**Background**

A university group studies outdoor perception on campus paths, gravel and grass. It needs a wheeled research robot with a sensor tower: it carries lidars, cameras and satellite antennas, and computes on board. The group's workshop builds two a year and rearranges the sensors between campaigns.

**Goals**

- Drive at 1.5 m/s, climb and hold on a 15° slope with 10 kg of payload, and turn on the spot on gravel and grass.
- Run 2 hours at 250 W mean from a 25.6 V battery, which one person changes without moving a sensor.
- Main lidar: free view all round, scan centre at least 950 mm above ground. Front lidar: scan plane meets the ground within 2.5 m ahead of it.
- Camera pairs at least 380 mm apart; the two antennas at least 400 mm.
- Sensors can be moved with hand tools.
- Stop by a button and by radio, to ISO 13850, without software and with the computer left on. Without power, the robot can be pushed.

**Constraints**

- At most 850 mm long, 700 mm wide and 1,300 mm high; at least 100 mm ground clearance; 50 kg without payload.
- Drive, battery and power electronics withstand rain and wheel spray (IP54), up to 35 °C.
- Given units: main lidar, 117 mm across, four M5 on an 80 mm circle; front lidar, 103 mm across, 1/4-20 thread; four stereo depth cameras, 164 x 31 x 37 mm; four C-mount cameras, 29 mm square; a thermal camera; two antennas, 152 mm across, 5/8-11 thread; a VESA 75 display; a computer, 128 x 102 x 108 mm, 1.15 kg.
- Parts cost at most €15,000 per robot, without sensors and computer.
- The workshop mills, turns, saws and assembles. Local suppliers cast, mould, weld, extrude, print, cut and fold sheet, grind, cut splines, harden and coat.

## Design

**What ground and turning ask of the wheels**

A first tally gives about 57 kg, above the limit, so I size everything for 67 kg with payload, or 657 N. On a 15° slope the pull is 657 x sin 15° = 170 N, plus 33 N for rolling at 5%. With 316 mm tyres on four driven wheels that is 203 x 0.158 / 4 = 8 N m each.

On uneven ground a stiff chassis can stand on two opposite wheels, with 329 N on each. For bumps I count everything carried at three times its weight.

**Four driven wheels and no steering**

A steered axle cannot turn on the spot. Two driven wheels with castors can, but the slope then takes 203 x 0.158 / 2 = 16 N m per wheel, and small castors dig into gravel. I drive all four wheels and steer by the difference between the sides.

The tyres then scrub. With friction at 0.6, the resisting moment is 0.6 x 657 x 0.205 = 81 N m. Across half the 486 mm track this needs 333 N, or 13 N m per wheel, so turning sets the motor. The wheelbase is 410 mm; at 486 mm the same turn would take 15.6 N m.

A 200 W motor with 0.48 N m, a 40:1 planetary gearhead and 80% efficiency gives 15 N m. At 4,000 rpm the wheel turns at 100 rpm, which is 1.65 m/s.

**Two gearmotors tail to tail across the box**

A chain drive would allow motors anywhere, but adds tensioners and open links in the mud. I put the gearmotors in line with the axles, back to back. Each is 143 mm long and 310 mm lies between the mounting faces, so 24 mm is left between them. The output shaft reaches 22 mm into the bearing unit. Either motor can therefore be drawn off and dropped out below once its wheel, its hub, the battery and then the floor are off.

The gearhead should not carry the wheel. Two 6004 bearings, 35 mm apart, sit in one bore of a flanged housing. The gearhead's splined shaft floats in the axle and brings only torque. At friction 0.6, the worst bending comes from turning on two wheels: 329 N x 33 mm plus 197 N sideways x 158 mm makes 42 N m at the outer bearing. On a solid 20 mm axle that is 53 MPa, or 73 MPa on asphalt at friction 0.9; times 2.5 for press fits and keyway, 183 MPa stays below C45's fatigue strength of about 250 MPa.

The housing is turned from 6061, its bearing bore in one chucking, so that both seats are in line. A lip seal runs on a hardened sleeve that can be replaced. All four drives share every piece, which helps the cost limit.

**A stiff box below, folded sheet above**

Wheel loads go into a low box: 10 mm side plates, 6 mm end plates and an 8 mm deck, all 6061, screwed together. The side plates are pocketed 7 mm deep to save mass. The deck also holds the battery all round.

Above it only light loads and weather remain, so the hull is 2 mm 5052 sheet, laser-cut, folded and riveted. A moulded shell would need tooling that two robots a year cannot repay within €15,000. Welding would pull the thin sheet out of flat just where the lid must seal. Side boxes over the tyres hold converters and network units; their floor is 43 mm above the tread.

**One lid that seals and carries**

The walls end in many pieces, and foam on their separate edges would leak at each joint. I bond a one-piece 1.5 mm frame onto all the walls, and lay one closed foam ring on it. Spacers hold the 3 mm foam at 2 mm.

The lid's front slopes down 15° and the front lidar sits square on it. Its scan centre is 552 mm up, so the scan plane reaches the ground 552 / tan 15° = 2.06 m ahead.

**A tower that can be rearranged**

A welded tube frame would have fewer joints, but every new sensor would mean drilling. In slotted 20 x 20 profile a nut slides to any free place, and the profile needs only sawing. The lower tier holds the computer. Two 565 mm crossbars carry the cameras in front and the antennas behind, and a narrower cage lifts the main lidar above everything else.

Shaped mounts and the sensor head are printed in PA12, which needs no tooling and lets camera pockets, ribs and cable space be one piece. A mount shared by two C-mount cameras would fix their spacing, so each has its own, 52 mm wide. Its two screws stand 20 mm to either side of the lens axis, where a key reaches them with the lens on.

Payload bolts to a rear tray between rails 340 mm apart. At three times 10 kg, centred, bending is 300 N x 340 mm / 4 = 25.5 N m. Flat 2 mm sheet would yield; with both long edges folded down, stress is about 70 MPa.

**Battery, stop and leads**

Two hours at 250 W from 80% of the charge need 625 Wh. A 25.6 V, 30 Ah lithium iron phosphate pack holds 768 Wh; 24 Ah would fall just short. It weighs 6.6 kg and stands low between the axles. A top hatch would lie under the tower, so the pack leaves through a rear door.

Stop button and radio stop each open two channels. One drops the drive contactor, the other releases the spring brakes to close; both also cut the drivers' torque. The computer has its own supply branch. A pull knob opens the brakes by cable when there is no power.

Motor leads rise through windows in the deck. Tower leads pass a sealed ten-way entry in the lid. No lead crosses a moving joint. Two fans high on the rear wall, behind hoods open only below, cool the hull.

**Building and servicing it**

The bearing units go into the side plates, then the gearmotors, fixed by M6 screws from outside. Floor, end plates and deck close the box, and its electrics follow. The riveted hull is fitted out and screwed on, then come frame, gasket and lid. Each profile is loaded with nuts before the tower rises tier by tier. Battery, door and wheels come last.

**Check against the brief**

The model that follows doesn't yet have the lighter parts, the rain cover, the added nuts and the depth camera mounts asked for below; mass, tipping and turning hold up its release.

- Speed: met by calculation, 1.65 against 1.5 m/s.
- Slope: met for torque, 8 of 15 N m. The brakes hold 0.4 x 40 = 16 N m per wheel against 6.7 needed. Tipping is to be tested. Once the rear wheels lift in a stop going downhill, only the front two brake, with 2 x 16 / 0.158 = 203 N, or 253 N with 20% lost in the gears. Going forward, the robot tips most easily without payload: at 50 kg, or 490 N, it does so if its centre of mass, taken midway between the axles, is above 490 x cos 15° x 205 / 253 = 384 mm. Backing downhill, payload on the rear tray makes it worse: it lifts the centre from 384 to at least 407 mm, against a limit of 589 x cos 15° x 177.5 / 253 = 399 mm. Its height and place have to be worked out with and without payload.
- Turn on the spot: not shown. On gravel and grass with all four wheels bearing it takes 13 of 15 N m, or 14.4 N m with rolling drag, a thin margin on an assumed friction, to be measured on both. On two opposite wheels it takes 29 N m each, above the peak, so a stronger drive has to be worked out. Dry asphalt at friction 0.9 takes about 21 N m with drag, above the rating but below the 25 N m peak, so only short turns there.
- Payload: 10 kg, met by calculation, 70 MPa in the tray against a yield strength of about 190 MPa; tower sway is to be tested.
- Running time: met by calculation, 768 x 0.8 / 250 = 2.5 h against 2.
- Battery change: met; no sensor moves, though the door has eight screws.
- Lidars: met, 1,096 mm high against 950 and 2.06 m ahead against 2.5.
- Spacing: met, 404 and 510 mm for the camera pairs against 380, 462 mm for the antennas against 400.
- Moving sensors with hand tools: partly met. Mounts on the profiles unscrew and nuts slide, and each C-mount camera moves alone. A plain added nut would go in only at a bar's end, which can mean opening a joint, so 20 M5 nuts that turn in from the front have to be added to each robot. The printed head still fixes its four depth cameras to one another; each needs its own mount.
- Size: met, 758 x 614 x 1,137 mm against 850 x 700 x 1,300; 769 mm long with the brake knob pulled.
- Ground clearance: met, 111 mm under drain and screw heads against 100.
- Mass: missed, about 57 kg against 50. The thick base plates and four full drives are the price of stiffness and turning. Lighter wheels, base plates and hull must save 7 kg, to be worked out against stiffness and tipping; would the university accept any excess?
- IP54, 35 °C, both stops and pushing without power: to be tested. The stops' performance level, at least c for ISO 13850, has to be worked out.
- Cost: not costed; the parts have to be priced against €15,000. Common drive units, folded sheet, sawn profile and printed mounts serve it.

Two weak spots remain. The computer, router and lidar interface box stand in the open tower, and need a cover in rain. This is missed: how the cover lets out the computer's 90 W at 35 °C, and lets the leads through, has to be worked out. The radio stop receiver stands there too, where rain could disable the stop, so it is bought sealed to IP54, plug included. The side boxes have no hatches, so reaching their units means lifting off the lid with the tower.

design.py (build123d, millimetres) builds the pieces and their assembly, and ends with product, the parts list, where each made piece names the folder of its shop programs. Its other words: bodies: what moves as one, the first standing still; joins: how the copies of a body hold; joints: a tree, each at 0 in the pose drawn; holds_by: the pair that keeps a setting, or hand, or load; couples: gears, screws, belts and cables; rolls: how it runs on the floor; cables: drawn only; order: each copy with the way it comes from, and how far; show: about six seconds of the product at work; along: threaded on before the wire is fixed; carries: the load of its use; yearly: how many are made in a year; spec: the ratings, loads, sizes and flows of such a product; drives: what moves each axis; tools: tool points with their payload; unit: two parts of one bought reducer or screw; tolerances: datums, sizes and fits that matter, by piece. Part 1 of 5:

FILE: design.py
"""Skid-steered outdoor research robot with a sensor tower. It faces -y; its left side is +x."""

import math
from collections import defaultdict
from functools import cache

from build123d import *


# Wheels: tyre 4.00-5 on a split rim
WHEEL_R = 158
TYRE_HALF = 50
TRACK = 486
WHEELBASE = 410
FRONT_AXLE = -195
AXLES = (FRONT_AXLE, FRONT_AXLE + WHEELBASE)
TREAD_BLOCKS = 56
TREAD_DEPTH = 6
BEAD_R = 63.5
RIM_R = 70
RIM_HALF = 38
RIM_T = 2
WHEEL_BOLT_CIRCLE = 76
RIM_BOLTS = (WHEEL_BOLT_CIRCLE, 45)  # the rim's own four M6, between the wheel bolts
FITTING_LINE_R = 76
RIM_BORE = 40
VALVE_AT = 24

# Drive unit; its stations count outward from the housing's inner face
FLANGE_D = 78
FLANGE_T = 12
FLANGE_CIRCLE = 66
PILOT_D = 52
BARREL_D = 50
HOUSING_L = 70
BEARING_BORE = 20  # 6004-2RS
BEARING_D = 42
BEARING_W = 12
BEARING_AT = (14, 49)
BEARINGS_END = BEARING_AT[1] + BEARING_W
SPACER_L = BEARING_AT[1] - BEARING_AT[0] - BEARING_W
CIRCLIP_GROOVE_D = 44.5  # DIN 472 for a 42 bore
CIRCLIP_GROOVE_W = 1.85
CIRCLIP_T = 1.75
END_FLOAT = 0.2  # of the outer rings between shoulder and circlip
CIRCLIP_AT = BEARING_AT[0] - END_FLOAT - CIRCLIP_T
SEAL_D = 40  # DIN 3760 lip seal
SEAL_W = 7
SLEEVE_D = 25
SLEEVE_L = 12
SLEEVE_NOSE_D = 23.4  # DIN 5418 abutment of the 6004, 23.2 at least; it still leads into the free lip
SLEEVE_CONE = 25
SHOULDER_D = 36
O_RING_ROOT = 49
O_RING_CORD = 2
O_RING_AT = 17
O_RING_GROOVE = 2.8
COLLAR_AT = 5
AXLE_END = 102
SPLINE = (11, 14, 3)  # ISO 14 spline 6 x 11 x 14: root, tip and width
SPLINE_TEETH = 6
SPLINE_PLAY = (0.2, 0.2, 0.15)  # the shaft floats in the axle and carries only torque
MOTOR_SHAFT_END = 22
SOCKET_DEPTH = 24
SPLINE_L = 18
SPLINE_RELIEF_D = 14.6  # the slotting tool runs out in it
SPLINE_RELIEF_W = 3
KEY = 6  # DIN 6885
KEY_L = 22
KEY_AT = 87
KEY_SUNK = 3.5
HUB_KEYWAY_TO = 12.8
HUB_AT = BEARINGS_END + SLEEVE_L
HUB_L = 30
HUB_D = 96
HUB_FLANGE_T = 12
HUB_NOSE_D = 34
HUB_RELIEF_D = 14  # room for the nuts of the rim's own bolts
END_WASHER_D = 30
END_WASHER_T = 6
END_THREAD = 18
GEAR_RATIO = 40
GEAR_FLANGE_T = 8
GEARHEAD_END = -65
MOTOR_END = -109
BRAKE_END = -131
ENCODER_END = -143
GEARHEAD_R = 26
MOTOR_R = 30
ROTOR_R = 19

# Base box; the joints of its plates, and the hatch, are bedded in sealant that is not drawn
HULL_HALF = 183
BASE_FRONT = -283
FLOOR_Z = 114
FLOOR_T = 3
BEVEL = 20
DECK_Z = 198
DECK_T = 8
END_T = 6
BASE_REAR = 350
SIDE_X = 172
SIDE_T = 10
DECK_TOP = DECK_Z + DECK_T
FLOOR_TOP = FLOOR_Z + FLOOR_T
SIDE_BEVEL = 16
INNER_HALF = SIDE_X - SIDE_T / 2
DRIVE_X = INNER_HALF - FLANGE_T
RIM_AT = TRACK / 2 - DRIVE_X
HUB_FACE = RIM_AT - RIM_T - HUB_AT
EDGE_SCREW_Y = (-250, -140, -40, 60, 160, 300)
END_SCREW_Z = (145, 190)
MEMBER_SCREW = (98, 185)
BLOCK_SCREW = (152, 151)
DECK_SCREW_X = 81
FLOOR_R = 6
FLOOR_LEG = 21.3
DECK_WINDOW_R = 10
FLOOR_SCREW_AT = (33, 180, 270)  # from each end; with the floor off, the gearmotors come out from below
FLOOR_SCREW_Y = sorted(y for run in FLOOR_SCREW_AT for y in (BASE_FRONT + run, BASE_REAR - run))
FLOOR_GASKET_W = 16
FLOOR_GASKET_LAP = 0.5  # the gasket overhangs the bevel, and the lower edge of the end plate pinches it
FLOOR_SPACER_D = 8
DRAIN_AT = (0, -245)
DRAIN_HOLE = 12
MEMBER = 20
MEMBER_HALF = 110
MEMBER_INSET = 7
BLOCK = (25, 30, 20)
BLOCK_SIDE_SCREW = 22
HATCH_HALF = 80
HATCH_Z = (141, 191)
HATCH_EAR = 4.5
HATCH_MID_SCREW = (27, 169)
HATCH_OPENING = (140, 28)
HATCH_OPENING_Z = 162
DECK_WINDOWS = ((-158, 158, -252, -128), (-62, 62, 147, 306), (102, 146, 190, 292), (-146, -102, 204, 292),
                (106, 142, -100, 0), (-142, -106, -100, 0))
CABLE_WINDOWS = ((-158, -98, 24, 48), (98, 158, 24, 105), (98, 158, 135, 172))
SIDE_POCKETS = ((-145, 165), (265, 320))
SIDE_POCKET_Z = (136, 179)
SIDE_POCKET_DEPTH = 7
SIDE_POCKET_R = 9
BATTERY = (166, 197, 171)  # it stands on the floor, and a window of the deck holds it all round
BATTERY_Y = 15
BATTERY_PLAY = 1.5
POLE_AT = (-62, 70)
HANDLE = (25, 150, 26)
PAD = (50, 23, 6)
PAD_GAP = 4.1
PAD_Y = 62
STRAP_X = 30
STRAP_W = 25
STRAP_T = 3
STRAP_FOOT = 19
STRAP_HOOK = 10
STRAP_SLIDE = 14  # unscrewed, a strap slides back so far, and its hook comes out from under the deck
STRAP_SCREW_Y = 131

# Hull of folded sheet; its laps and the screws through the lid are bedded in sealant that is not drawn
SHEET = 2
BEND_R = 2
LIP = 17
BEND = SHEET + BEND_R
LEAN = 20
LEAN_FOOT = (-303, 252)
FRONT_GAP = 2.7
RIVET_X = 173
RIVET_BACK = 12
RIVET_FIRST = 1
RIVET_PITCH = 38.5
RIVET_COUNT = 6
ANGLE_LEG = 20
ANGLE_END = 10
BOX_HALF = 285
BOX_Z = 359
BOX_REAR = 275
CHEEK_ANGLE = 52
HULL_REAR = BOX_REAR - BEND_R
BOX_RIVET_BACK = 145
BOX_RIVET_FIRST = 77
BOX_RIVET_PITCH = 36.5
BOX_RIVET_COUNT = 4
SEAM_RIVET_Y = (-230, -90, 50, 190)
LAP = 20
LAP_RIVET_Z = (240, 400, 470)
TAB_RIVET_Z = (385, 470)
FLANGE_HALF = 180.6
FOOT_HALF = 178
REAR_FLANGE_HALF = 176
REAR_FOOT = 36
REAR_FOOT_SCREW = (96, 319)  # ahead of the top flange, so that a straight driver reaches it
WALL_GAP = 0.4
TAB_PLAY = 0.04
HULL_WINDOWS = ((-180, 10), (45, 235))
HULL_WINDOW_Z = (395, 478)
HULL_WINDOW_R = 10
FRONT_FOOT = 28
CHEEK_LAP = 22
CHEEK_RIVET_AT = (-25, 55)
SEAL_STRIP_AT = 18
DOORWAY = (200, 240)  # for the battery, the fuses and the controller board
DOOR_Z = 351
DOOR_LAP = 15
LID_Z = 500
KINK_Y = -204
SLOPE = 15
LID_CORNER = 50
LID_NOSE = 182
LID_LIP = 16
LID_POINT = 26
LID_POINT_HALF = 70
GASKET_GAP = 2  # lid, door and floor seat on spacers that lie in their gaskets
WASHER_D = 10
WASHER_BORE = 5.3
GASKET = 3
SEAL_STRIP = (320, 8, 4)
FRAME_T = 1.5  # the rim frame is bonded onto all the walls, and gives the lid one unbroken seat
FRAME_W = BEND + LIP
FRAME_CHEEK = (48, 176)  # where a cheek begins and ends, down the slope
FRAME_STEP_Y = 260
RIM_DEPTH = SHEET + GASKET_GAP + FRAME_T
RIM_Z = LID_Z - RIM_DEPTH
WALL_TOP = RIM_Z - WALL_GAP
TAB_SPAN = (BOX_Z + 2 * BEND, RIM_Z - 2 * BEND)  # of the two tabs that hold a side box's rear wall
LID_SCREW_X = 128
LID_SCREW_IN = 7.5
RIM_SPAN = (-198, 268)
LID_SCREW_Y = (-150, -50, 50, 150, 250)
REAR_SCREW_X = (-LID_SCREW_X, 0, LID_SCREW_X)
PANEL_HOLE = 22.3  # IEC 60947 mounting hole
DOORPOST_X = 146  # the middle of the rear wall beside the door
SWITCH_Z = 345
CHARGE_Z = 275
FAN_Z = 440  # the right fan blows in and the left one draws out
GRILLE = ((5.5, 44), (16.5, 30))  # the fans' slots: off centre and length
GRILLE_SLOT = 9  # no finger passes
HOOD = (58, 74, 28)  # open only below
HOOD_WALL = 2
HOOD_EAR = 4
HOOD_BOSS = (8.5, 12)
FILTER = (55, 27, 10)  # a little larger than the hood's mouth; it is pulled out from below
FILTER_RIB = 2
RELEASE_STROKE = 15
STOP_AT = (125, 300)
SWITCH_FLANGE = 60
SWITCH_FLANGE_T = 6
SWITCH_HOLE = 44
SWITCH_BACK = 40
SWITCH_SCREW = 46
ENTRY_CABLE = 4.5
ENTRY_AT = (70, 82)
ENTRY_WAYS = 10
ENTRY_PITCH = 11
ENTRY_H = 10
ENTRY_OPENING = 20  # the plugs of the tower's leads pass it
ENTRY_SCREW = 66

# Rails and tower: profile 20 x 20, slot 6; it is bought anodised and its sawn ends stay bare
PROFILE = 20
CORE_D = 4.2
SLOT = ((3.1, 0), (3.1, 1.8), (5.8, 1.8), (5.8, 3.2), (2.5, 6.5))
HALF = PROFILE / 2
RAIL_X = 170
RAIL_L = 470
RAMP_L = 150
RAMP_TIES = (20, 140)
SPLICE_HOLES = ((20, 44), (8, 30))
SPLICE_W = 16
TOWER_Y = (-196, 48)
LOWER_POST = 130
CROSSBAR = 565
UPPER_POST = 210
CAGE_W = 245
TOWER_MID = sum(TOWER_Y) / 2
TOWER_SPAN = TOWER_Y[1] - TOWER_Y[0]
CAGE_X = CAGE_W / 2 - HALF
RAIL_TOP = LID_Z + PROFILE
BAR_TOP = RAIL_TOP + LOWER_POST + PROFILE
CAGE_TOP = BAR_TOP + UPPER_POST + PROFILE
TIE_L = 2 * RAIL_X - PROFILE
TIE_SCREW_X = 100
RAIL_SCREW_Y = (-170, -30, 110, 250)
RAMP_SCREW = (60, 120)
BRACKET = 20
BRACKET_W = 18
BRACKET_HOLE = 12
PLATE = 3
COMPUTER_TRAY_Y = (-150, 26)
REAR_TRAY_Y = (105, 245)
TRAY_SCREW_IN = 8
COMPUTER_TRAY_WINDOWS = ((-145, -15, -130, -80), (5, 105, -130, 6))
TRAY_LIP = 14
PAYLOAD_Y = sum(REAR_TRAY_Y) / 2
PAYLOAD_NUT_X = (-75, -25, 25, 75)  # M5 for the payload
PAYLOAD_ROWS = 100

# Sensors and their mounts
HEAD = (240, 258, 45)
HEAD_CORNER = 22
HEAD_FLOOR = 4
HEAD_WALL = 3
HEAD_SCREW_X = 91
HEAD_SEAT = 12
NECK_R = 58
NECK_TOP = 103
RING_D = 136
RING_T = 8
NECK_FLANGE = 5
NECK_BORE = 50
RING_BORE = 36
LIDAR_CIRCLE = 80
HEAD_LEDGE = 42
HEAD_BOSS = (14, 12)
HEAD_ACCESS = 9.5
ROOF_HOLE = 44
ROOF_HOLE_Y = -32
IMU_Y = 30
DEPTH_CAMERA = (164, 31, 37)
DEPTH_SCREW = (50, 28)
TOP_LIDAR_R = 58.5
TOP_LIDAR_BASE = 45
TOP_LIDAR_WINDOW = 119
TOP_LIDAR_H = 123
PUCK_R = 51.5
PUCK_BASE = 24
PUCK_WINDOW = 65
PUCK_H = 75
PUCK_AT = 78
PUCK_PLATE = (140, 140, 10)
PUCK_PINS = 88.9  # locating pins 3.5 inch apart
PUCK_SCREW_X = 60
CAMERA = 29
CAMERA_L = 30
CAMERA_X = (202, 255)
CAMERA_Z = 36
C_MOUNT = 25.4  # 1-32 UN
CAMERA_SCREW = (8, 10)
CAMERA_NOSE_D = 28
MOUNT_HALF = 26
MOUNT_H = 15
MOUNT_WALL_HALF = 20
MOUNT_WALL_Y = (18, 41)
MOUNT_WALL_H = 55
MOUNT_FACE = 4
MOUNT_SCREW_X = 20  # a key passes beside the lens
ANTENNA_X = 231
ANTENNA_R = 76
ANTENNA_MOUNT = (64, 32, 15)
ANTENNA_THREAD = 15.88  # 5/8-11 UNC
ANTENNA_SCREW = 24
SHELF_Z = 718
SHELF_T = 5
SHELF_END = 88
SHELF_Y = (-170, -128)
THERMAL = (46, 57, 60)
THERMAL_Y = -168
THERMAL_SCREWS = (10, 30)
THERMAL_PLUG = (10, 50, 24)
THERMAL_PLUG_AT = (28, 30)
SHELF_NECK = 40
SHELF_R = 8
SHELF_LEG = 39
SHELF_SCREW_AT = (9, 32)
BACK_Z = 782
BACK_H = 172
VESA = 75  # VESA 75
VESA_RISE = 23.5
DISPLAY = (200, 150, 22)
BACK_SCREW_Z = 68
COVER = (110, 110, 24)
COVER_WALL = 2
COVER_EAR = (61, 30)
COVER_EAR_T = 2.5
COVER_GAP = 0.3  # the ears seat on their standoffs
COVER_SLOT = (-33, 33, -14, -4)  # for the cables
TRIGGER_BOARD = (86, 50)
CONTROL_BOARD = (130, 64)
BOARD_T = 1.6
BOARD_CORNER = 2
BOARD_HOLE = 3.2
BOARD_INSET = 4
STANDOFF = 8
COMPUTER = (128, 102, 108)
COMPUTER_AT = (-80, -15)

# Holes: tap drill, pitch and clearance of the metric threads
TAP = {3: (2.5, 0.5), 4: (3.3, 0.7), 5: (4.2, 0.8), 6: (5, 1), 8: (6.8, 1.25)}
CLEAR = {3: 3.4, 4: 4.5, 5: 5.5, 6: 6.6, 8: 9}
RIVET_HOLE = 4.2
CLINCH_HOLE = 6.4
STANDOFF_HOLE = 4.2
COUNTERSINK = 11.2
PLUG = 8

X, Y, Z = Vector(1, 0, 0), Vector(0, 1, 0), Vector(0, 0, 1)
SIDES = (-1, 1)
STANDING = (Align.CENTER, Align.CENTER, Align.MIN)
HANGING = (Align.CENTER, Align.CENTER, Align.MAX)
FLIP = Rot(180, 0, 0)


def sin(degrees):
    return math.sin(math.radians(degrees))


def cos(degrees):
    return math.cos(math.radians(degrees))


def tan(degrees):
    return math.tan(math.radians(degrees))


def facing(point, way=Z, along=None):
    """The place at point whose z points along way."""
    return Plane(origin=point, x_dir=along, z_dir=way).location


def on(place, points, z=0):
    return [place * Pos(x, y, z) for x, y in points]


def at(points, z=0):
    return on(Pos(), points, z)


def under(places, depth):
    """The places that face the other way, depth further in."""
    return [place * Pos(0, 0, -depth) * FLIP for place in places]


def grid(xs, ys):
    return [(x, y) for x in xs for y in ys]


def both(size):
    return (-size, size)


def circle(diameter, start=0):
    return [(diameter / 2 * cos(start + turn), diameter / 2 * sin(start + turn)) for turn in range(0, 360, 90)]


def axis_of(place, way=Z):
    return (place * Pos(way)).position - place.position


def mirrored(places):
    """The places and their twins on the right side."""
    return [*places, *(facing(Vector(-p.position.X, p.position.Y, p.position.Z), Vector(-axis_of(p).X, axis_of(p).Y, axis_of(p).Z))
                       for p in places)]


def meet(a, b, c):
    """The point that three planes share."""
    terms = [q.z_dir.cross(r.z_dir) * p.origin.dot(p.z_dir) for p, q, r in ((a, b, c), (b, c, a), (c, a, b))]
    return sum(terms, Vector()) / a.z_dir.dot(b.z_dir.cross(c.z_dir))


def fold(plane, a, b, angle, t=SHEET, r=BEND_R):
    """For a bend on the edge a-b (sheet on its left): the edge's plane, the bend's axis and the plane of the leg, y outward."""
    a, b = plane.from_local_coords(tuple(a)), plane.from_local_coords(tuple(b))
    edge = Plane(origin=(a + b) / 2, x_dir=a - b, z_dir=plane.z_dir)
    radius = t + r if angle > 0 else -r
    leg = Plane(edge.location * Pos(0, 0, radius) * Rot(angle, 0, 0) * Pos(0, 0, -radius))
    return edge, Axis(edge.from_local_coords((0, 0, radius)), edge.x_dir * math.copysign(1, angle)), leg


# Planes of the hull
FRONT = Plane(origin=(0, *LEAN_FOOT), x_dir=X, z_dir=(0, -cos(LEAN), -sin(LEAN)))
RAMP = Plane(origin=(0, KINK_Y, LID_Z), x_dir=X, z_dir=(0, -sin(SLOPE), cos(SLOPE)))
RAMP_RIM = RAMP.offset(-RIM_DEPTH)
HULL_SIDE = Plane.YZ.offset(HULL_HALF - SHEET)
BOX_WALL = Plane.YZ.offset(BOX_HALF - SHEET)
BOX_FLOOR = Plane.XY.offset(BOX_Z)
REAR_WALL = Plane.XZ.offset(-BASE_REAR)
CHEEK = Plane(FRONT.location * Pos(HULL_HALF, 0, -SHEET) * Rot(0, 180 + CHEEK_ANGLE, 0))
FRONT_SHEET = Plane(FRONT.location * Rot(0, 180, 0))


def bend_start(sheet, face):
    """The plane that cuts a sheet where its bend toward face begins; both look inward."""
    return face.offset(BEND * (1 - sheet.z_dir.dot(face.z_dir)))


def corner(sheet, a, b):
    point = sheet.to_local_coords(meet(sheet, a, b))
    return Vector(point.X, point.Y)


def cheek_edges():
    """The cheek's corners, and its flanges toward the box's floor, the lid and the box's wall: edge and angle."""
    floor, lid, wall = BOX_FLOOR.offset(SHEET), -RAMP_RIM, -BOX_WALL
    low, high, out = (bend_start(CHEEK, face) for face in (floor, lid, wall))
    hull = Plane.YZ.offset(HULL_HALF + SHEET)
    a, b, c, d = (corner(CHEEK, *pair) for pair in ((low, out), (low, hull), (high, hull), (high, out)))
    flanges = ((a, b, 5, 9, floor), (c, d, 3, 1, lid), (d, a, 1, 1, wall))
    return (a, b, c, d), [(p + (q - p).normalized() * start, q - (q - p).normalized() * end, CHEEK.z_dir.get_angle(face.z_dir))
                          for p, q, start, end, face in flanges]


CHEEK_CORNERS, CHEEK_FLANGES = cheek_edges()
FRONT_LOW = corner(FRONT_SHEET, Plane.YZ, bend_start(FRONT_SHEET, Plane.XY.offset(DECK_TOP + FRONT_GAP))).Y
FRONT_HIGH = corner(FRONT_SHEET, Plane.YZ, bend_start(FRONT_SHEET, -RAMP_RIM)).Y
FRONT_TOP_FLANGE = ((FLANGE_HALF, FRONT_HIGH), (-FLANGE_HALF, FRONT_HIGH), 90 + LEAN - SLOPE)

# Rivets and screws of the hull, left side and middle; z points to the head
RIVET_ROW = [RIVET_FIRST + k * RIVET_PITCH for k in range(RIVET_COUNT)]
FRONT_RIVETS = on(FRONT.location, grid(both(RIVET_X), RIVET_ROW))
CORNER_RIVETS = [facing(FRONT.from_local_coords((HULL_HALF, up, -RIVET_BACK)), X) for up in RIVET_ROW]
BOX_RIVETS = [facing(FRONT.from_local_coords((BOX_HALF, BOX_RIVET_FIRST + k * BOX_RIVET_PITCH, -BOX_RIVET_BACK)), X)
              for k in range(BOX_RIVET_COUNT)]
CHEEK_RIVETS = on(fold(CHEEK, *CHEEK_FLANGES[0])[2].location * Pos(0, 0, -SHEET) * FLIP, grid(CHEEK_RIVET_AT, [-LIP / 2]))
SEAM_RIVETS = [facing((HULL_HALF - SHEET, y, BOX_Z + BEND + LIP / 2), -X) for y in SEAM_RIVET_Y]
LAP_RIVETS = [facing((HULL_HALF, HULL_REAR - LAP / 2, z), X) for z in LAP_RIVET_Z]
TAB_RIVETS = [facing((HULL_HALF + BEND_R + LIP / 2, BOX_REAR + SHEET, z), Y) for z in TAB_RIVET_Z]
WALL_RIVETS = [facing((BOX_HALF - BEND - LIP / 2, BOX_REAR, z), Y) for z in TAB_RIVET_Z]
HULL_SCREWS = at(grid([SIDE_X], EDGE_SCREW_Y[:-1]), DECK_TOP + SHEET)
MEMBER_DECK_SCREWS = at(grid(both(DECK_SCREW_X), (BASE_FRONT + END_T + MEMBER_INSET, BASE_REAR - END_T - MEMBER_INSET)), DECK_TOP)
REAR_COVER_SCREWS = at(grid(both(REAR_FOOT_SCREW[0]), REAR_FOOT_SCREW[1:]), DECK_TOP + SHEET)

# Seats on the hull's rim: origin on the row of screws, y across the flange
SIDE_SEATS = [facing((x, 0, RIM_Z), Z, Y) for x in (HULL_HALF + BEND_R + LID_SCREW_IN, BOX_HALF - BEND - LID_SCREW_IN)]
FRONT_SEAT = fold(FRONT_SHEET, *FRONT_TOP_FLANGE)[2].location * Pos(0, LID_SCREW_IN) * FLIP
REAR_SEAT = Pos(0, BASE_REAR - BEND - LID_SCREW_IN, RIM_Z)
CHEEK_SEAT = fold(CHEEK, *CHEEK_FLANGES[1])[2].location * Pos(-11.5, LID_SCREW_IN) * FLIP
HULL_NUTS, BOX_NUTS = (on(seat, grid(LID_SCREW_Y, [0])) for seat in SIDE_SEATS)
FRONT_NUTS = on(FRONT_SEAT, grid(both(LID_SCREW_X), [0]))
REAR_NUTS = on(REAR_SEAT, grid(REAR_SCREW_X, [0]))
NOSE_SEATS = [*mirrored([CHEEK_SEAT]), *FRONT_NUTS]
TOP_SEATS = [*mirrored([*HULL_NUTS, *BOX_NUTS]), *REAR_NUTS]
NOSE_SCREWS, TOP_SCREWS = ([seat * Pos(0, 0, RIM_DEPTH) for seat in seats] for seats in (NOSE_SEATS, TOP_SEATS))
DOOR_SEAT = facing((0, BASE_REAR, DOOR_Z), Y, X)
DOOR_HOLES = [(x * (DOORWAY[0] + DOOR_LAP) / 2, y * (DOORWAY[1] + DOOR_LAP) / 2) for x, y in grid((-1, 0, 1), (-1, 0, 1)) if x or y]
DOOR_OPENING = (*both(DOORWAY[0] / 2), *both(DOORWAY[1] / 2))

# Screws from under the lid into the rails and ties
RAIL_SCREWS = under(at(grid(both(RAIL_X), RAIL_SCREW_Y) + grid(both(TIE_SCREW_X), TOWER_Y), LID_Z), SHEET)
RAIL_SCREWS += under(on(RAMP.location, grid(both(RAIL_X), [-s for s in RAMP_SCREW]) + grid(both(TIE_SCREW_X), [-s for s in RAMP_TIES])),
                     SHEET)

# Bought electrics: length, width and height, and where they stand
DRIVER = (120, 62, 25)
FUSE_BLOCK = (96, 60, 30)
CONTACTOR = (40, 44, 50)
DIODE = (30, 24, 18)
CHARGE_FUSE = (30, 24, 22)  # one holder for the charge fuse and the precharge fuse
BATTERY_SOCKET = (44, 40, 20)
BATTERY_PLUG = (18, 34, 30)
PLUG_SEAT = (-10, 0, 8)
POLE_FUSE = (24, 24, 22)
CONVERTER = (56, 74, 32)
RECEIVER = (56, 100, 26)
NET_SWITCH = (56, 140, 28)
FAN = (50, 50, 20)
INTERFACE = (60, 95, 34)
ROUTER = (74, 84, 25)
RADIO_STOP = (50, 70, 24)
IMU = (40, 40, 20)
BUZZER = (64, 24, 14)
EAR = 12
BOX_MID = 233
STRIP_X = 124  # the units stand on both sides of the battery's way to the door
BATTERY_VOLTS = 25.6
LENGTHWISE = Rot(0, 0, 90)
DRIVERS_AT = {side: Pos(side * STRIP_X, -50, DECK_TOP) * LENGTHWISE for side in SIDES}
FUSE_BLOCK_AT, CONTACTOR_AT, DIODE_AT, BATTERY_SOCKET_AT, CHARGE_FUSE_AT = (
    place * LENGTHWISE for place in at([(-STRIP_X, 248), (-138, 83), (-101, 83), (-138, 151), (-101, 151)], DECK_TOP))
CONTROL_AT = Pos(STRIP_X, 241, DECK_TOP + STANDOFF) * LENGTHWISE
CONVERTERS_AT = at(grid([-BOX_MID], (-90, 110, 205)), BOX_Z + SHEET)
RECEIVER_AT, NET_SWITCH_AT = at(grid([BOX_MID], (-100, 165)), BOX_Z + SHEET)
FANS_AT = [facing((x, BASE_REAR - SHEET, FAN_Z), -Y, X) for x in both(DOORPOST_X)]
HOODS_AT = [facing((x, BASE_REAR, FAN_Z), Y, -X) for x in both(DOORPOST_X)]
INTERFACE_AT, RADIO_STOP_AT = at([(-150, 178), (153, 195)], RAIL_TOP + SHEET)
ROUTER_AT = Pos(120, -40, RAIL_TOP + PLATE) * Rot(0, 0, 180)
COMPUTER_PLACE = Pos(*COMPUTER_AT, RAIL_TOP + PLATE)
STOP_PLACE = Pos(*STOP_AT, LID_Z)
ENTRY_PLACE = Pos(*ENTRY_AT, LID_Z)
SWITCH_AT = facing((-DOORPOST_X, BASE_REAR, SWITCH_Z), Y, X)
CHARGE_AT = facing((-DOORPOST_X, BASE_REAR, CHARGE_Z), Y, X)
RELEASE_AT = facing((DOORPOST_X, BASE_REAR, SWITCH_Z), Y, X)
SWITCH_HOLES = grid(both(SWITCH_SCREW / 2), both(SWITCH_SCREW / 2))
REAR_WALL_NUTS = on(DOOR_SEAT, DOOR_HOLES) + on(SWITCH_AT, SWITCH_HOLES)


def ear_holes(size):
    """The holes in the two mounting ears of a unit."""
    return grid(both(size[0] / 2 + EAR / 2), both(size[1] / 2 - 8) if size[1] > 70 else [0])


def base_holes(size):
    """The M4 holes in a unit's underside."""
    return grid([0], both(size[1] / 2 - 10))


def board_holes(size):
    return grid(both(size[0] / 2 - BOARD_INSET), both(size[1] / 2 - BOARD_INSET))


def top_sockets(size, xs, ys):
    return [((x, y, size[2]), Z) for x, y in grid(xs, ys)]


FAN_HOLES = grid(both(20), both(20))
COMPUTER_HOLES = grid(both(50), [-38, 28])
HEAD_SCREWS = grid(both(HEAD_SCREW_X), both(TOWER_SPAN / 2))
HEAD_FACES = [Rot(0, 0, turn) * Pos(0, 1 - HEAD[1 - turn // 90 % 2] / 2, HEAD_FLOOR) for turn in range(0, 360, 90)]
DEPTH_HOLES = grid(both(DEPTH_SCREW[0]), [DEPTH_SCREW[1]])
HATCH_LOW_SCREWS = grid((*both(HATCH_HALF), *both(HATCH_MID_SCREW[0])), HATCH_Z[:1])
HATCH_TOP_SCREWS = grid(both(HATCH_HALF), HATCH_Z[1:])
BUZZER_SCREWS = grid(both(HATCH_MID_SCREW[0]), HATCH_MID_SCREW[1:])
END_SCREWS = grid(both(SIDE_X), END_SCREW_Z)
MEMBER_SCREWS = grid(both(MEMBER_SCREW[0]), MEMBER_SCREW[1:])
BLOCK_SCREWS = grid(both(BLOCK_SCREW[0]), BLOCK_SCREW[1:])
SPLICE_SCREWS = [Pos(run, HALF) for run in SPLICE_HOLES[0]] + [Rot(0, 0, SLOPE) * Pos(-run, HALF) for run in SPLICE_HOLES[1]]

# Sockets of the bought units: the point on the case and the way that the plug comes off
MOTOR_SOCKET = ((0, MOTOR_R - 1, -87), Y)
BRAKE_SOCKET = ((0, 25, -120), Y)
BRAKE_NIPPLE = ((12, 21, -120), Y)  # for the sheath of the hand release
ENCODER_SOCKET = ((0, 21, -137), Y)
DRIVER_MOTORS, DRIVER_ENCODERS = (top_sockets(DRIVER, both(x), [-16]) for x in (46, 26))
DRIVER_LINK_OUT, DRIVER_PLUS, DRIVER_MINUS, DRIVER_LINK_IN = top_sockets(DRIVER, (-44, -26, -8, 10), [16])
DRIVER_WAYS = [*DRIVER_MOTORS, *DRIVER_ENCODERS, DRIVER_PLUS, DRIVER_MINUS, DRIVER_LINK_IN, DRIVER_LINK_OUT]
FUSE_WAYS = dict(zip(("battery minus", "drive", "right minus", "19 V", "left minus", "12 V", "charge minus", "5 V", "control", "in"),
                     top_sockets(FUSE_BLOCK, (-36, -18, 0, 18, 36), both(15))))
CONTACTOR_WAYS = dict(zip(("left", "right", "anode", "coil", "cathode", "in"), top_sockets(CONTACTOR, (-13, 0, 13), both(12))))
DIODE_WAYS = top_sockets(DIODE, both(8), [0])
CHARGE_FUSE_WAYS = dict(zip(("drive rail", "battery", "board", "charger"), top_sockets(CHARGE_FUSE, both(8), both(6))))
SOCKET_WAYS = top_sockets(BATTERY_SOCKET, [12], (-13, 0, 13))
PLUG_WAYS = top_sockets(BATTERY_PLUG, [0], both(9))
BATTERY_POLES = top_sockets(BATTERY, POLE_AT[:1], both(POLE_AT[1]))
POLE_THREAD = Pos(BATTERY_POLES[1][0]) * Pos(0, 0, PLUG)
POLE_FUSE_WAY = ((0, 0, POLE_FUSE[2]), Z)
CONVERTER_WAYS = top_sockets(CONVERTER, [0], (-24, 0, 24))
RECEIVER_WAYS = top_sockets(RECEIVER, [0], (-40, -20, 0, 20, 40))
NET_WAYS = top_sockets(NET_SWITCH, [0], (-50, -25, 0, 25, 50))
FAN_SOCKET = ((0, -31, 8), Z)
IMU_SOCKET = ((0, -IMU[1] / 2, 12), -Y)
BUZZER_SOCKET = ((0, 0, -BUZZER[2]), -Z)
INTERFACE_WAYS = [((x, -INTERFACE[1] / 2, 17), -Y) for x in (21, 7, -7, -21)]
ROUTER_SOCKET = ((0, -ROUTER[1] / 2, 14), -Y)
RADIO_SOCKET = ((0, -RADIO_STOP[1] / 2, 14), -Y)
COMPUTER_SIDE = [((COMPUTER[0] / 2, y, z), X) for z in (66, 46, 26) for y in (-39, -13, 13, 39)]
COMPUTER_FRONT = [((x, -COMPUTER[1] / 2, z), -Y) for x, z in ((-25, 26), (5, 38), (35, 26))]
CAMERA_DATA = ((0, -7, -CAMERA_L), -Z)
CAMERA_TRIGGER = ((0, 7, -CAMERA_L), -Z)
DEPTH_SOCKET = ((35, DEPTH_CAMERA[2], 20), Y)
THERMAL_SOCKET = ((-(THERMAL[0] + THERMAL_PLUG[0]) / 2, THERMAL_PLUG_AT[0] + THERMAL_PLUG[1], THERMAL_PLUG_AT[1]), Y)
TOP_LIDAR_SOCKET = ((0, 0, 0), -Z)
PUCK_SOCKET = ((0, PUCK_R - 1, 14), Y)
ANTENNA_SOCKET = ((0, 44, 14), -Z)
DISPLAY_SOCKET = ((40, -DISPLAY[1] / 2, -DISPLAY[2] / 2), -Y)
PANEL_BACK = 36
STOP_STROKE = 5
PANEL_WAYS = [((x, 0, -PANEL_BACK), -Z) for x in both(4.5)]
CHARGE_WAYS = [((x, y, -PANEL_BACK), -Z) for x, y in ((-4, 3), (4, 3), (0, -5))]  # plus, minus and the interlock contact
RELEASE_WAYS = [((x, y, -PANEL_BACK), -Z) for x, y in (*circle(13, 45), (0, 0))]  # four sheaths and the interlock contact
SWITCH_WAYS = [((x, 0, -SWITCH_BACK), -Z) for x in both(11)]
CONTROL_PLUGS = {"supply": (-50, 24), "stop button": (-35, 24), "radio stop": (-16, 24), "interlock": (2, 24), "contactor": (19, 24),
                 "brakes": (43, 24), "drivers": (-35, -24), "computer CAN": (-12, -24), "buzzer": (16, -24), "right fan": (31, -24),
                 "left fan": (46, -24)}
TRIGGER_PLUGS = {"right cameras": (-24, -20), "computer": (-8, -20), "receiver": (8, -20), "left cameras": (24, -20)}


# ---------------------------------------------------------------- features

def outline(points, plane=Plane.XY):
    return Face(Wire.make_polygon([plane.from_local_coords(tuple(point)) for point in points]))


def rectangle(x0, x1, y0, y1):
    return [(x0, y0), (x1, y0), (x1, y1), (x0, y1)]


def symmetric(half):
    """An outline from its half on the left side."""
    return [*half, *((-x, y) for x, y in reversed(half))]


def panel(plane, points, t=SHEET):
    extrude(outline(points, plane), t, dir=plane.z_dir)


def flange(plane, a, b, angle, leg=0, inset=(0, 0), t=SHEET, r=BEND_R):
    """Bends the sheet on its edge a-b, and adds a flat leg whose ends draw in by inset."""
    edge, axis, beyond = fold(plane, a, b, angle, t, r)
    half = math.dist(tuple(a)[:2], tuple(b)[:2]) / 2
    revolve(outline([(-half, 0, 0), (half, 0, 0), (half, 0, t), (-half, 0, t)], edge), axis, abs(angle))
    if leg:
        panel(beyond, [(-half, 0), (half, 0), (half - inset[0], leg), (inset[1] - half, leg)], t)
    return beyond


def spun(points, mode=Mode.ADD):
    """A round body about z from its (radius, z) outline."""
    revolve(outline(points, Plane.XZ), Axis.Z, mode=mode)


def bush(inner, outer, z0, z1, edge=0.3):
    a, b = inner / 2, outer / 2
    return [(a + edge, z0), (b - edge, z0), (b, z0 + edge), (b, z1 - edge), (b - edge, z1), (a + edge, z1), (a, z1 - edge), (a, z0 + edge)]


def holes(places, d, depth):
    with Locations(*places):
        Cylinder(d / 2, depth, align=HANGING, mode=Mode.SUBTRACT)


def windows(place, boxes, radius, depth):
    """Round-cornered openings (x0, x1, y0, y1), cut from place along its z."""
    for x0, x1, y0, y1 in boxes:
        with BuildSketch(place * Pos((x0 + x1) / 2, (y0 + y1) / 2)) as opening:
            RectangleRounded(x1 - x0, y1 - y0, radius)
        extrude(opening.sketch, depth, mode=Mode.SUBTRACT)


def drill_depth(size, depth):
    return depth + 3 * TAP[size][1]


def tapped(table):
    """Tapped holes from rows of (places, size, depth of thread, blind)."""
    for places, size, depth, blind in table:
        holes(places, size, depth)
        if blind:
            core, deep = TAP[size][0] / 2, drill_depth(size, depth)
            holes(places, 2 * core, deep)
            with Locations(*under(places, deep)):
                Cone(core, 0, core / tan(59), align=STANDING, mode=Mode.SUBTRACT)


def countersunk(places, depth):
    holes(places, CLEAR[5], depth)
    with Locations(*places):
        Cone(0, COUNTERSINK / 2, COUNTERSINK / 2, align=HANGING, mode=Mode.SUBTRACT)


def plate(x0, x1, y0, y1, t, radius=3):
    with BuildSketch(Pos((x0 + x1) / 2, (y0 + y1) / 2)) as sketch:
        RectangleRounded(x1 - x0, y1 - y0, radius)
    extrude(sketch.sketch, t)


def sockets(table, size=(9, 11)):
    with Locations(*(facing(point, way) for point, way in table)):
        Box(*size, PLUG, align=STANDING)


# ---------------------------------------------------------------- base box

SIDE_FRONT = BASE_FRONT + END_T
SIDE_REAR = BASE_REAR - END_T
SIDE_FOOT = FLOOR_TOP + GASKET_GAP
SIDE_BORES = grid(AXLES, [WHEEL_R])
SIDE_LEAD_IN = 1
SIDE_DRIVE_HOLES = [(y + dy, WHEEL_R + dz) for y in AXLES for dy, dz in circle(FLANGE_CIRCLE, 45)]
SIDE_BLOCK_HOLE = (SIDE_FRONT + BLOCK_SIDE_SCREW, BLOCK_SCREW[1])
SIDE_TAPS = [([facing((y, DECK_Z, SIDE_T / 2), Y) for y in EDGE_SCREW_Y] + [facing((y, SIDE_FOOT, SIDE_T / 2), -Y) for y in FLOOR_SCREW_Y],
              5, 12, True),
             ([facing((y, z, SIDE_T / 2), way) for z in END_SCREW_Z for y, way in ((SIDE_FRONT, -X), (SIDE_REAR, X))], 5, 12, True)]


@cache
def make_right_side_plate():
    with BuildPart() as part:
        with BuildSketch() as sketch:
            Polygon(*rectangle(SIDE_FRONT, SIDE_REAR, SIDE_FOOT, DECK_Z), align=None)
            chamfer(sketch.vertices().group_by(Axis.Y)[0], SIDE_BEVEL)
        extrude(amount=SIDE_T)
        holes(at(SIDE_BORES, SIDE_T), PILOT_D, SIDE_T)
        chamfer(part.edges().filter_by(GeomType.CIRCLE).group_by(Axis.Z)[-1], SIDE_LEAD_IN)
        windows(Pos(0, 0, SIDE_T), [(*span, *SIDE_POCKET_Z) for span in SIDE_POCKETS], SIDE_POCKET_R, -SIDE_POCKET_DEPTH)
        holes(at(SIDE_DRIVE_HOLES, SIDE_T), CLEAR[6], SIDE_T)
        holes(at([SIDE_BLOCK_HOLE], SIDE_T), CLEAR[5], SIDE_T)
        tapped(SIDE_TAPS)
    return part.part


def make_left_side_plate():
    return mirror(make_right_side_plate(), Plane.YZ)


def hatch_outline(play=0.0):
    with BuildSketch() as sketch:
        Polygon(*rectangle(-HATCH_HALF - play, HATCH_HALF + play, HATCH_Z[0] - play, HATCH_Z[1] + play), align=None)
        with Locations(*HATCH_LOW_SCREWS, *HATCH_TOP_SCREWS):
            Circle(HATCH_EAR + play)
    return sketch.sketch


HATCH_PLAY = 0.5
BASE_FRONT_TAPS = [(at(HATCH_LOW_SCREWS, END_T - SHEET), 4, END_T - SHEET, False),
                   (at(HATCH_TOP_SCREWS, END_T - SHEET), 3, END_T - SHEET, False)]


def make_base_front():
    with BuildPart() as part:
        plate(-HULL_HALF, HULL_HALF, FLOOR_Z + BEVEL, DECK_Z, END_T, 1)
        extrude(Pos(0, 0, END_T) * hatch_outline(HATCH_PLAY), -SHEET, mode=Mode.SUBTRACT)
        windows(Pos(0, HATCH_OPENING_Z), [(*both(HATCH_OPENING[0] / 2), *both(HATCH_OPENING[1] / 2))], 4, END_T)
        holes(at(END_SCREWS, END_T), CLEAR[5], END_T)
        countersunk(at(MEMBER_SCREWS + BLOCK_SCREWS, END_T), END_T)
        tapped(BASE_FRONT_TAPS)
    return part.part


def make_hatch():
    with BuildPart() as part:
        extrude(hatch_outline(), SHEET)
        holes(at(HATCH_LOW_SCREWS, SHEET), CLEAR[4], SHEET)
        holes(at(HATCH_TOP_SCREWS + BUZZER_SCREWS, SHEET), CLEAR[3], SHEET)
    return part.part


def make_base_rear():
    with BuildPart() as part:
        plate(-HULL_HALF, HULL_HALF, FLOOR_Z + BEVEL, DECK_Z, END_T, 1)
        holes(at(END_SCREWS + MEMBER_SCREWS, END_T), CLEAR[5], END_T)
    return part.part


MEMBER_TAPS = [([facing((x, 0, z - DECK_Z), -Y) for x, z in MEMBER_SCREWS], 5, 12, True),
               (at(grid(both(DECK_SCREW_X), [MEMBER_INSET])), 5, 12, True)]


def make_cross_member():
    with BuildPart() as part:
        Box(2 * MEMBER_HALF, MEMBER, MEMBER, align=(Align.CENTER, Align.MIN, Align.MAX))
        tapped(MEMBER_TAPS)
    return part.part


BLOCK_TAPS = [([facing((BLOCK_SCREW[0] - INNER_HALF, 0, 0), -Y)], 5, 11, True), ([facing((0, BLOCK_SIDE_SCREW, 0), X)], 5, 11, True)]


def make_corner_block():
    with BuildPart() as part:
        Box(*BLOCK, align=(Align.MAX, Align.MIN, Align.CENTER))
        tapped(BLOCK_TAPS)
    return part.part


FLOOR_HALF = HULL_HALF - SHEET
FLOOR_FLAT = BEVEL + (FLOOR_R + FLOOR_T) * tan(22.5)
FLOOR_SPAN = (BASE_FRONT + FLOOR_FLAT, BASE_REAR - FLOOR_FLAT)
FLOOR_SCREWS = grid(both(SIDE_X), FLOOR_SCREW_Y)


def make_floor():
    corners = rectangle(*both(FLOOR_HALF), *FLOOR_SPAN)
    with BuildPart() as part:
        panel(Plane.XY, corners, FLOOR_T)
        for edge in (corners[:2], corners[2:]):
            flange(Plane.XY, *edge, 45, FLOOR_LEG, t=FLOOR_T, r=FLOOR_R)
        holes(at(FLOOR_SCREWS, FLOOR_T), CLEAR[5], FLOOR_T)
        holes(at([DRAIN_AT], FLOOR_T), DRAIN_HOLE, FLOOR_T)
    return part.part


def make_floor_gasket():
    """It follows the floor up its bevel. Two of them, glued at their scarfs, make one closed ring."""
    radius, tip, inner = FLOOR_R - GASKET, FLOOR_LEG + FLOOR_GASKET_LAP, FLOOR_HALF - FLOOR_GASKET_W
    middle, scarf = (BASE_REAR - BASE_FRONT) / 2, FLOOR_GASKET_W / 2
    with BuildPart() as part:
        bevel = fold(Plane.XY, *grid(both(FLOOR_HALF), [FLOOR_FLAT]), 45, GASKET, radius)[2]
        panel(bevel, symmetric([(inner, tip - FLOOR_GASKET_W), (inner, 0), (FLOOR_HALF, 0), (FLOOR_HALF, tip)]), GASKET)
        for a, b in ((-FLOOR_HALF, -inner), (inner, FLOOR_HALF)):
            strip = [(a, FLOOR_FLAT), (b, FLOOR_FLAT), (b, middle + scarf), (a, middle - scarf)]
            panel(Plane.XY, strip, GASKET)
            flange(Plane.XY, *strip[:2], 45, t=GASKET, r=radius)
        holes(at(grid(both(SIDE_X), FLOOR_SCREW_AT), GASKET), FLOOR_SPACER_D, GASKET)
    return part.part


BATTERY_FRONT, BATTERY_REAR = (BATTERY_Y + side * (BATTERY[1] / 2 + BATTERY_PLAY) for side in SIDES)
STRAP_FRONT = BATTERY_FRONT - STRAP_SLIDE
STRAP_SCREWS = grid(both(STRAP_X), [STRAP_SCREW_Y])
DECK_UNITS = (("Motor driver", DRIVERS_AT[-1], DRIVER), ("Motor driver", DRIVERS_AT[1], DRIVER), ("Fuse block", FUSE_BLOCK_AT, FUSE_BLOCK),
              ("Contactor", CONTACTOR_AT, CONTACTOR), ("Bypass diode", DIODE_AT, DIODE), ("Charge fuse", CHARGE_FUSE_AT, CHARGE_FUSE),
              ("Battery socket", BATTERY_SOCKET_AT, BATTERY_SOCKET))
DECK_UNIT_SCREWS = [hole for _, place, size in DECK_UNITS for hole in on(place, ear_holes(size), PLATE)]
DECK_HOLES = at(grid(both(SIDE_X), EDGE_SCREW_Y), DECK_T)
DECK_SINKS = [Pos(0, 0, -DECK_Z) * screw for screw in MEMBER_DECK_SCREWS]
DECK_TAPS = [(at([(p.position.X, p.position.Y) for p in places], DECK_T), size, DECK_T, False)
             for places, size in ((DECK_UNIT_SCREWS, 4), (on(CONTROL_AT, board_holes(CONTROL_BOARD)), 3),
                                  (REAR_COVER_SCREWS + at(STRAP_SCREWS), 5))]


def make_base_deck():
    notches = [(x - STRAP_W / 2 - 1, x + STRAP_W / 2 + 1, STRAP_FRONT - 2 * STRAP_T, BATTERY_Y) for x in both(STRAP_X)]
    with BuildPart() as part:
        plate(-HULL_HALF, HULL_HALF, BASE_FRONT, BASE_REAR, DECK_T, 1)
        windows(Pos(), [*DECK_WINDOWS, *CABLE_WINDOWS], DECK_WINDOW_R, DECK_T)
        windows(Pos(), [(*both(BATTERY[0] / 2 + BATTERY_PLAY), BATTERY_FRONT, BATTERY_REAR)], DECK_WINDOW_R, DECK_T)
        windows(Pos(), notches, 1.5, DECK_T)
        holes(DECK_HOLES, CLEAR[5], DECK_T)
        countersunk(DECK_SINKS, DECK_T)
        tapped(DECK_TAPS)
    return part.part


STRAP_Z = FLOOR_TOP + BATTERY[2] + PAD_GAP
STRAP_SPAN = (STRAP_FRONT + STRAP_T, BATTERY_REAR - STRAP_T)

STRAP_LEGS = (STRAP_Z - DECK_Z - 2 * STRAP_T, STRAP_Z - DECK_TOP - 3 * STRAP_T)
STRAP_HOLE = Pos(0, STRAP_SCREW_Y, DECK_TOP + STRAP_T)


def make_battery_strap():
    """Its front end hooks under the deck, and its rear end is screwed down on it."""
    top, corners = Plane.XY.offset(STRAP_Z), rectangle(*both(STRAP_W / 2), *STRAP_SPAN)
    with BuildPart() as part:
        panel(top, corners, STRAP_T)
        for edge, leg, foot in zip((corners[:2], corners[2:]), STRAP_LEGS, (STRAP_HOOK, STRAP_FOOT)):
            side = flange(top, *edge, -90, leg, t=STRAP_T, r=STRAP_T)
            flange(side, (STRAP_W / 2, leg), (-STRAP_W / 2, leg), 90, foot, t=STRAP_T, r=STRAP_T)
        holes([STRAP_HOLE], CLEAR[5], STRAP_T)
    return part.part


def make_battery_pad():
    with BuildPart() as part:
        plate(*both(PAD[0] / 2), *both(PAD[1] / 2), PAD[2], 2)
    return part.part


# ---------------------------------------------------------------- drive unit

HOUSING_SCREWS = circle(FLANGE_CIRCLE, 45)
HOUSING_HOLES = at(HOUSING_SCREWS, FLANGE_T)
PILOT_R = PILOT_D / 2 - 0.02
PILOT_END = FLANGE_T + SIDE_T
LEAD_IN = 0.5


@cache
def make_bearing_housing():
    bore, barrel, rim, seal = BEARING_D / 2, BARREL_D / 2, FLANGE_D / 2, SEAL_D / 2
    with BuildPart() as part:
        spun([(bore + LEAD_IN, 0), (rim - LEAD_IN, 0), (rim, LEAD_IN), (rim, FLANGE_T - LEAD_IN), (rim - LEAD_IN, FLANGE_T),
              (PILOT_R, FLANGE_T),
              (PILOT_R, PILOT_END - 1), (barrel, PILOT_END + 1), (barrel, HOUSING_L - 1), (barrel - 1, HOUSING_L),
              (seal + LEAD_IN, HOUSING_L), (seal, HOUSING_L - LEAD_IN), (seal, HOUSING_L - SEAL_W), (SHOULDER_D / 2, HOUSING_L - SEAL_W),
              (SHOULDER_D / 2, BEARINGS_END), (bore, BEARINGS_END), (bore, LEAD_IN)])
        spun(rectangle(O_RING_ROOT / 2, rim, O_RING_AT - O_RING_GROOVE / 2, O_RING_AT + O_RING_GROOVE / 2), Mode.SUBTRACT)
        spun(rectangle(0, CIRCLIP_GROOVE_D / 2, CIRCLIP_AT, CIRCLIP_AT + CIRCLIP_GROOVE_W), Mode.SUBTRACT)
        holes(HOUSING_HOLES, CLEAR[6], FLANGE_T)
    return part.part


BEARING_SEAT_R = (BEARING_BORE + 0.01) / 2
HUB_SEAT_R = BEARING_BORE / 2 - 0.02
KEY_BED = BEARING_BORE / 2 - KEY_SUNK
SEAT_END = BEARINGS_END - 1.5
SPLINE_END = COLLAR_AT + SPLINE_L
AXLE_TAPS = [([Pos(0, 0, AXLE_END)], 8, END_THREAD, True)]


@cache
def make_axle():
    seat, collar, socket = BEARING_SEAT_R, SLEEVE_D / 2, SPLINE[0] / 2
    with BuildPart() as part:
        spun([(socket + LEAD_IN, COLLAR_AT), (collar - LEAD_IN, COLLAR_AT), (collar, COLLAR_AT + LEAD_IN), (collar, BEARING_AT[0]),
              (seat, BEARING_AT[0]),
              (seat, SEAT_END), (HUB_SEAT_R, SEAT_END + 1), (HUB_SEAT_R, AXLE_END - 1), (HUB_SEAT_R - 1, AXLE_END),
              (0, AXLE_END),
              (0, COLLAR_AT + SOCKET_DEPTH + socket / tan(59)), (socket, COLLAR_AT + SOCKET_DEPTH), (socket, COLLAR_AT + LEAD_IN)])
        spun(rectangle(0, SPLINE_RELIEF_D / 2, SPLINE_END, SPLINE_END + SPLINE_RELIEF_W), Mode.SUBTRACT)
        with BuildSketch(Plane.XY.offset(COLLAR_AT)):
            with PolarLocations(0, SPLINE_TEETH):
                Rectangle(SPLINE[1] / 2, SPLINE[2], align=(Align.MIN, Align.CENTER))
            Circle(SPLINE[1] / 2, mode=Mode.INTERSECT)
        extrude(amount=SPLINE_L, mode=Mode.SUBTRACT)
        with BuildSketch(Plane(origin=(KEY_BED, 0, KEY_AT), x_dir=Z, z_dir=X)):
            SlotOverall(KEY_L, KEY)
        extrude(amount=KEY, mode=Mode.SUBTRACT)
        tapped(AXLE_TAPS)
    return part.part


HUB_TAPS = [(at(circle(WHEEL_BOLT_CIRCLE), HUB_FACE), 8, HUB_FLANGE_T, False)]
HUB_RELIEFS = at(circle(*RIM_BOLTS), HUB_FACE)
HUB_SPIGOT_R = RIM_BORE / 2 - 0.1


@cache
def make_hub():
    bore, nose, rim, back = BEARING_BORE / 2, HUB_NOSE_D / 2, HUB_D / 2, HUB_FACE - HUB_FLANGE_T
    with BuildPart() as part:
        spun([(bore + LEAD_IN, 0), (nose - LEAD_IN, 0), (nose, LEAD_IN), (nose, back), (rim - LEAD_IN, back), (rim, back + LEAD_IN),
              (rim, HUB_FACE - LEAD_IN),
              (rim - LEAD_IN, HUB_FACE), (HUB_SPIGOT_R, HUB_FACE), (HUB_SPIGOT_R, HUB_L - 1), (HUB_SPIGOT_R - 1, HUB_L),
              (bore + LEAD_IN, HUB_L),
              (bore, HUB_L - LEAD_IN), (bore, LEAD_IN)])
        with BuildSketch():
            Rectangle(HUB_KEYWAY_TO, KEY, align=(Align.MIN, Align.CENTER))
        extrude(amount=HUB_L, mode=Mode.SUBTRACT)
        tapped(HUB_TAPS)
        holes(HUB_RELIEFS, HUB_RELIEF_D, HUB_FLANGE_T)
    return part.part


# Plain bushes: bore, outside, length
INNER_SPACER = (BEARING_BORE + 0.2, SLEEVE_D, SPACER_L)
SEAL_SLEEVE = (BEARING_BORE, SLEEVE_D, SLEEVE_L)
END_WASHER = (CLEAR[8], END_WASHER_D, END_WASHER_T)


def plain_bush(inner, outer, length):
    with BuildPart() as part:
        spun(bush(inner, outer, 0, length))
    return part.part


def make_inner_spacer():
    return plain_bush(*INNER_SPACER)


SLEEVE_NOSE_L = (SLEEVE_D - SLEEVE_NOSE_D) / 2 / tan(SLEEVE_CONE)


def make_seal_sleeve():
    """Its cone goes through the seal first."""
    with BuildPart() as part:
        spun(bush(*SEAL_SLEEVE[:2], 0, SLEEVE_L))
        spun([(SLEEVE_NOSE_D / 2, SLEEVE_L), (SLEEVE_D / 2, SLEEVE_L - SLEEVE_NOSE_L), (SLEEVE_D / 2, SLEEVE_L)], Mode.SUBTRACT)
    return part.part


def make_end_washer():
    return plain_bush(*END_WASHER)


# ---------------------------------------------------------------- hull

def rim_edge(sheet, front, rear):
    """The top edge of an upright wall, rear to front: the root of its flange, a relief, and the slope under the lid."""
    root, relief = RIM_Z - BEND, RIM_SPAN[0] - 3
    return [(rear, root), (RIM_SPAN[0], root), (RIM_SPAN[0], root - 2), (relief, root - 2), (relief, RIM_Z),
            corner(sheet, Plane.XY.offset(RIM_Z), RAMP_RIM), corner(sheet, front, RAMP_RIM)]


RIM_ROOT = ((RIM_SPAN[1], RIM_Z - BEND), (RIM_SPAN[0], RIM_Z - BEND))


@cache
def make_left_hull_side():
    front, foot = FRONT.offset(-SHEET), DECK_TOP + BEND
    with BuildPart() as part:
        panel(HULL_SIDE, [corner(HULL_SIDE, front, Plane.XY.offset(foot)), (HULL_REAR, foot), *rim_edge(HULL_SIDE, front, HULL_REAR)])
        flange(HULL_SIDE, (BASE_FRONT + 1, foot), (HULL_REAR - LAP - 2, foot), -90, LIP)
        flange(HULL_SIDE, *RIM_ROOT, 90, LIP)
        flange(HULL_SIDE, *grid([HULL_REAR], TAB_SPAN), 90, LIP)
        windows(HULL_SIDE.location, [(*span, *HULL_WINDOW_Z) for span in HULL_WINDOWS], HULL_WINDOW_R, SHEET)
        holes(CORNER_RIVETS + SEAM_RIVETS + LAP_RIVETS + TAB_RIVETS, RIVET_HOLE, 2 * SHEET)
        holes(HULL_SCREWS, CLEAR[5], SHEET)
        holes(HULL_NUTS, CLINCH_HOLE, SHEET)
    return part.part


def make_right_hull_side():
    return mirror(make_left_hull_side(), Plane.YZ)


def make_front_plate():
    with BuildPart() as part:
        panel(FRONT_SHEET, rectangle(-HULL_HALF, HULL_HALF, FRONT_LOW, FRONT_HIGH))
        flange(FRONT_SHEET, (-FOOT_HALF, FRONT_LOW), (FOOT_HALF, FRONT_LOW), 90 - LEAN, FRONT_FOOT)
        flange(FRONT_SHEET, *FRONT_TOP_FLANGE, LIP)
        holes(FRONT_RIVETS, RIVET_HOLE, SHEET)
        holes(FRONT_NUTS, CLINCH_HOLE, SHEET)
    return part.part


ANGLE_HALF = (RIVET_COUNT - 1) * RIVET_PITCH / 2 + ANGLE_END
ANGLE_HOLES = [facing(point, way) for z in [up - sum(RIVET_ROW) / RIVET_COUNT for up in RIVET_ROW]
               for point, way in (((HULL_HALF - SHEET - RIVET_X, 0, z), -Y), ((0, RIVET_BACK - SHEET, z), -X))]


def make_corner_angle():
    with BuildPart() as part:
        with BuildSketch():
            Polygon((0, 0), (ANGLE_LEG, 0), (ANGLE_LEG, SHEET), (SHEET, SHEET), (SHEET, ANGLE_LEG), (0, ANGLE_LEG), align=None)
        extrude(amount=ANGLE_HALF, both=True)
        holes(ANGLE_HOLES, RIVET_HOLE, SHEET)
    return part.part


LEFT_UNIT_SCREWS = on(RECEIVER_AT, base_holes(RECEIVER)) + on(NET_SWITCH_AT, base_holes(NET_SWITCH))
RIGHT_UNIT_SCREWS = [hole for place in CONVERTERS_AT for hole in on(place, base_holes(CONVERTER))]


@cache
def side_box():
    inner, outer, rear, root = HULL_HALF + BEND, BOX_HALF - BEND, BOX_REAR - BEND, BOX_Z + BEND
    tip, elbow = (corner(BOX_FLOOR, CHEEK, Plane.YZ.offset(x)) for x in (inner, outer))
    heel = corner(BOX_WALL.offset(SHEET), CHEEK, Plane.XY.offset(root))
    front = FRONT.offset(FRONT.to_local_coords(Vector(0, heel.X, root)).Z)
    wall_end = rear - SHEET - TAB_PLAY
    with BuildPart() as part:
        panel(BOX_FLOOR, [tip, elbow, (outer, rear), (inner, rear)])
        flange(BOX_FLOOR, (outer, heel.X + 1), (outer, wall_end - 1), 90)
        flange(BOX_FLOOR, (outer - 1, rear), (inner + 1, rear), 90)
        flange(BOX_FLOOR, (inner, rear - 16), (inner, tip.Y + 14), 90, LIP)
        panel(BOX_WALL, [heel, (wall_end, root), *rim_edge(BOX_WALL, front, wall_end)])
        flange(BOX_WALL, *RIM_ROOT, -90, LIP)
        flange(BOX_WALL, *grid([wall_end], TAB_SPAN), -90, LIP)
        panel(Plane.XZ.offset(-BOX_REAR), rectangle(HULL_HALF + BEND_R + WALL_GAP, outer, root, WALL_TOP))
        holes(BOX_RIVETS + CHEEK_RIVETS + SEAM_RIVETS + TAB_RIVETS + WALL_RIVETS, RIVET_HOLE, 2 * SHEET + TAB_PLAY)
        holes(BOX_NUTS, CLINCH_HOLE, SHEET)
    return part.part


def make_left_side_box():
    with BuildPart() as part:
        add(side_box())
        holes(LEFT_UNIT_SCREWS, CLEAR[4], SHEET)
    return part.part


def make_right_side_box():
    with BuildPart() as part:
        add(side_box().mirror(Plane.YZ))
        holes(RIGHT_UNIT_SCREWS, CLEAR[4], SHEET)
    return part.part
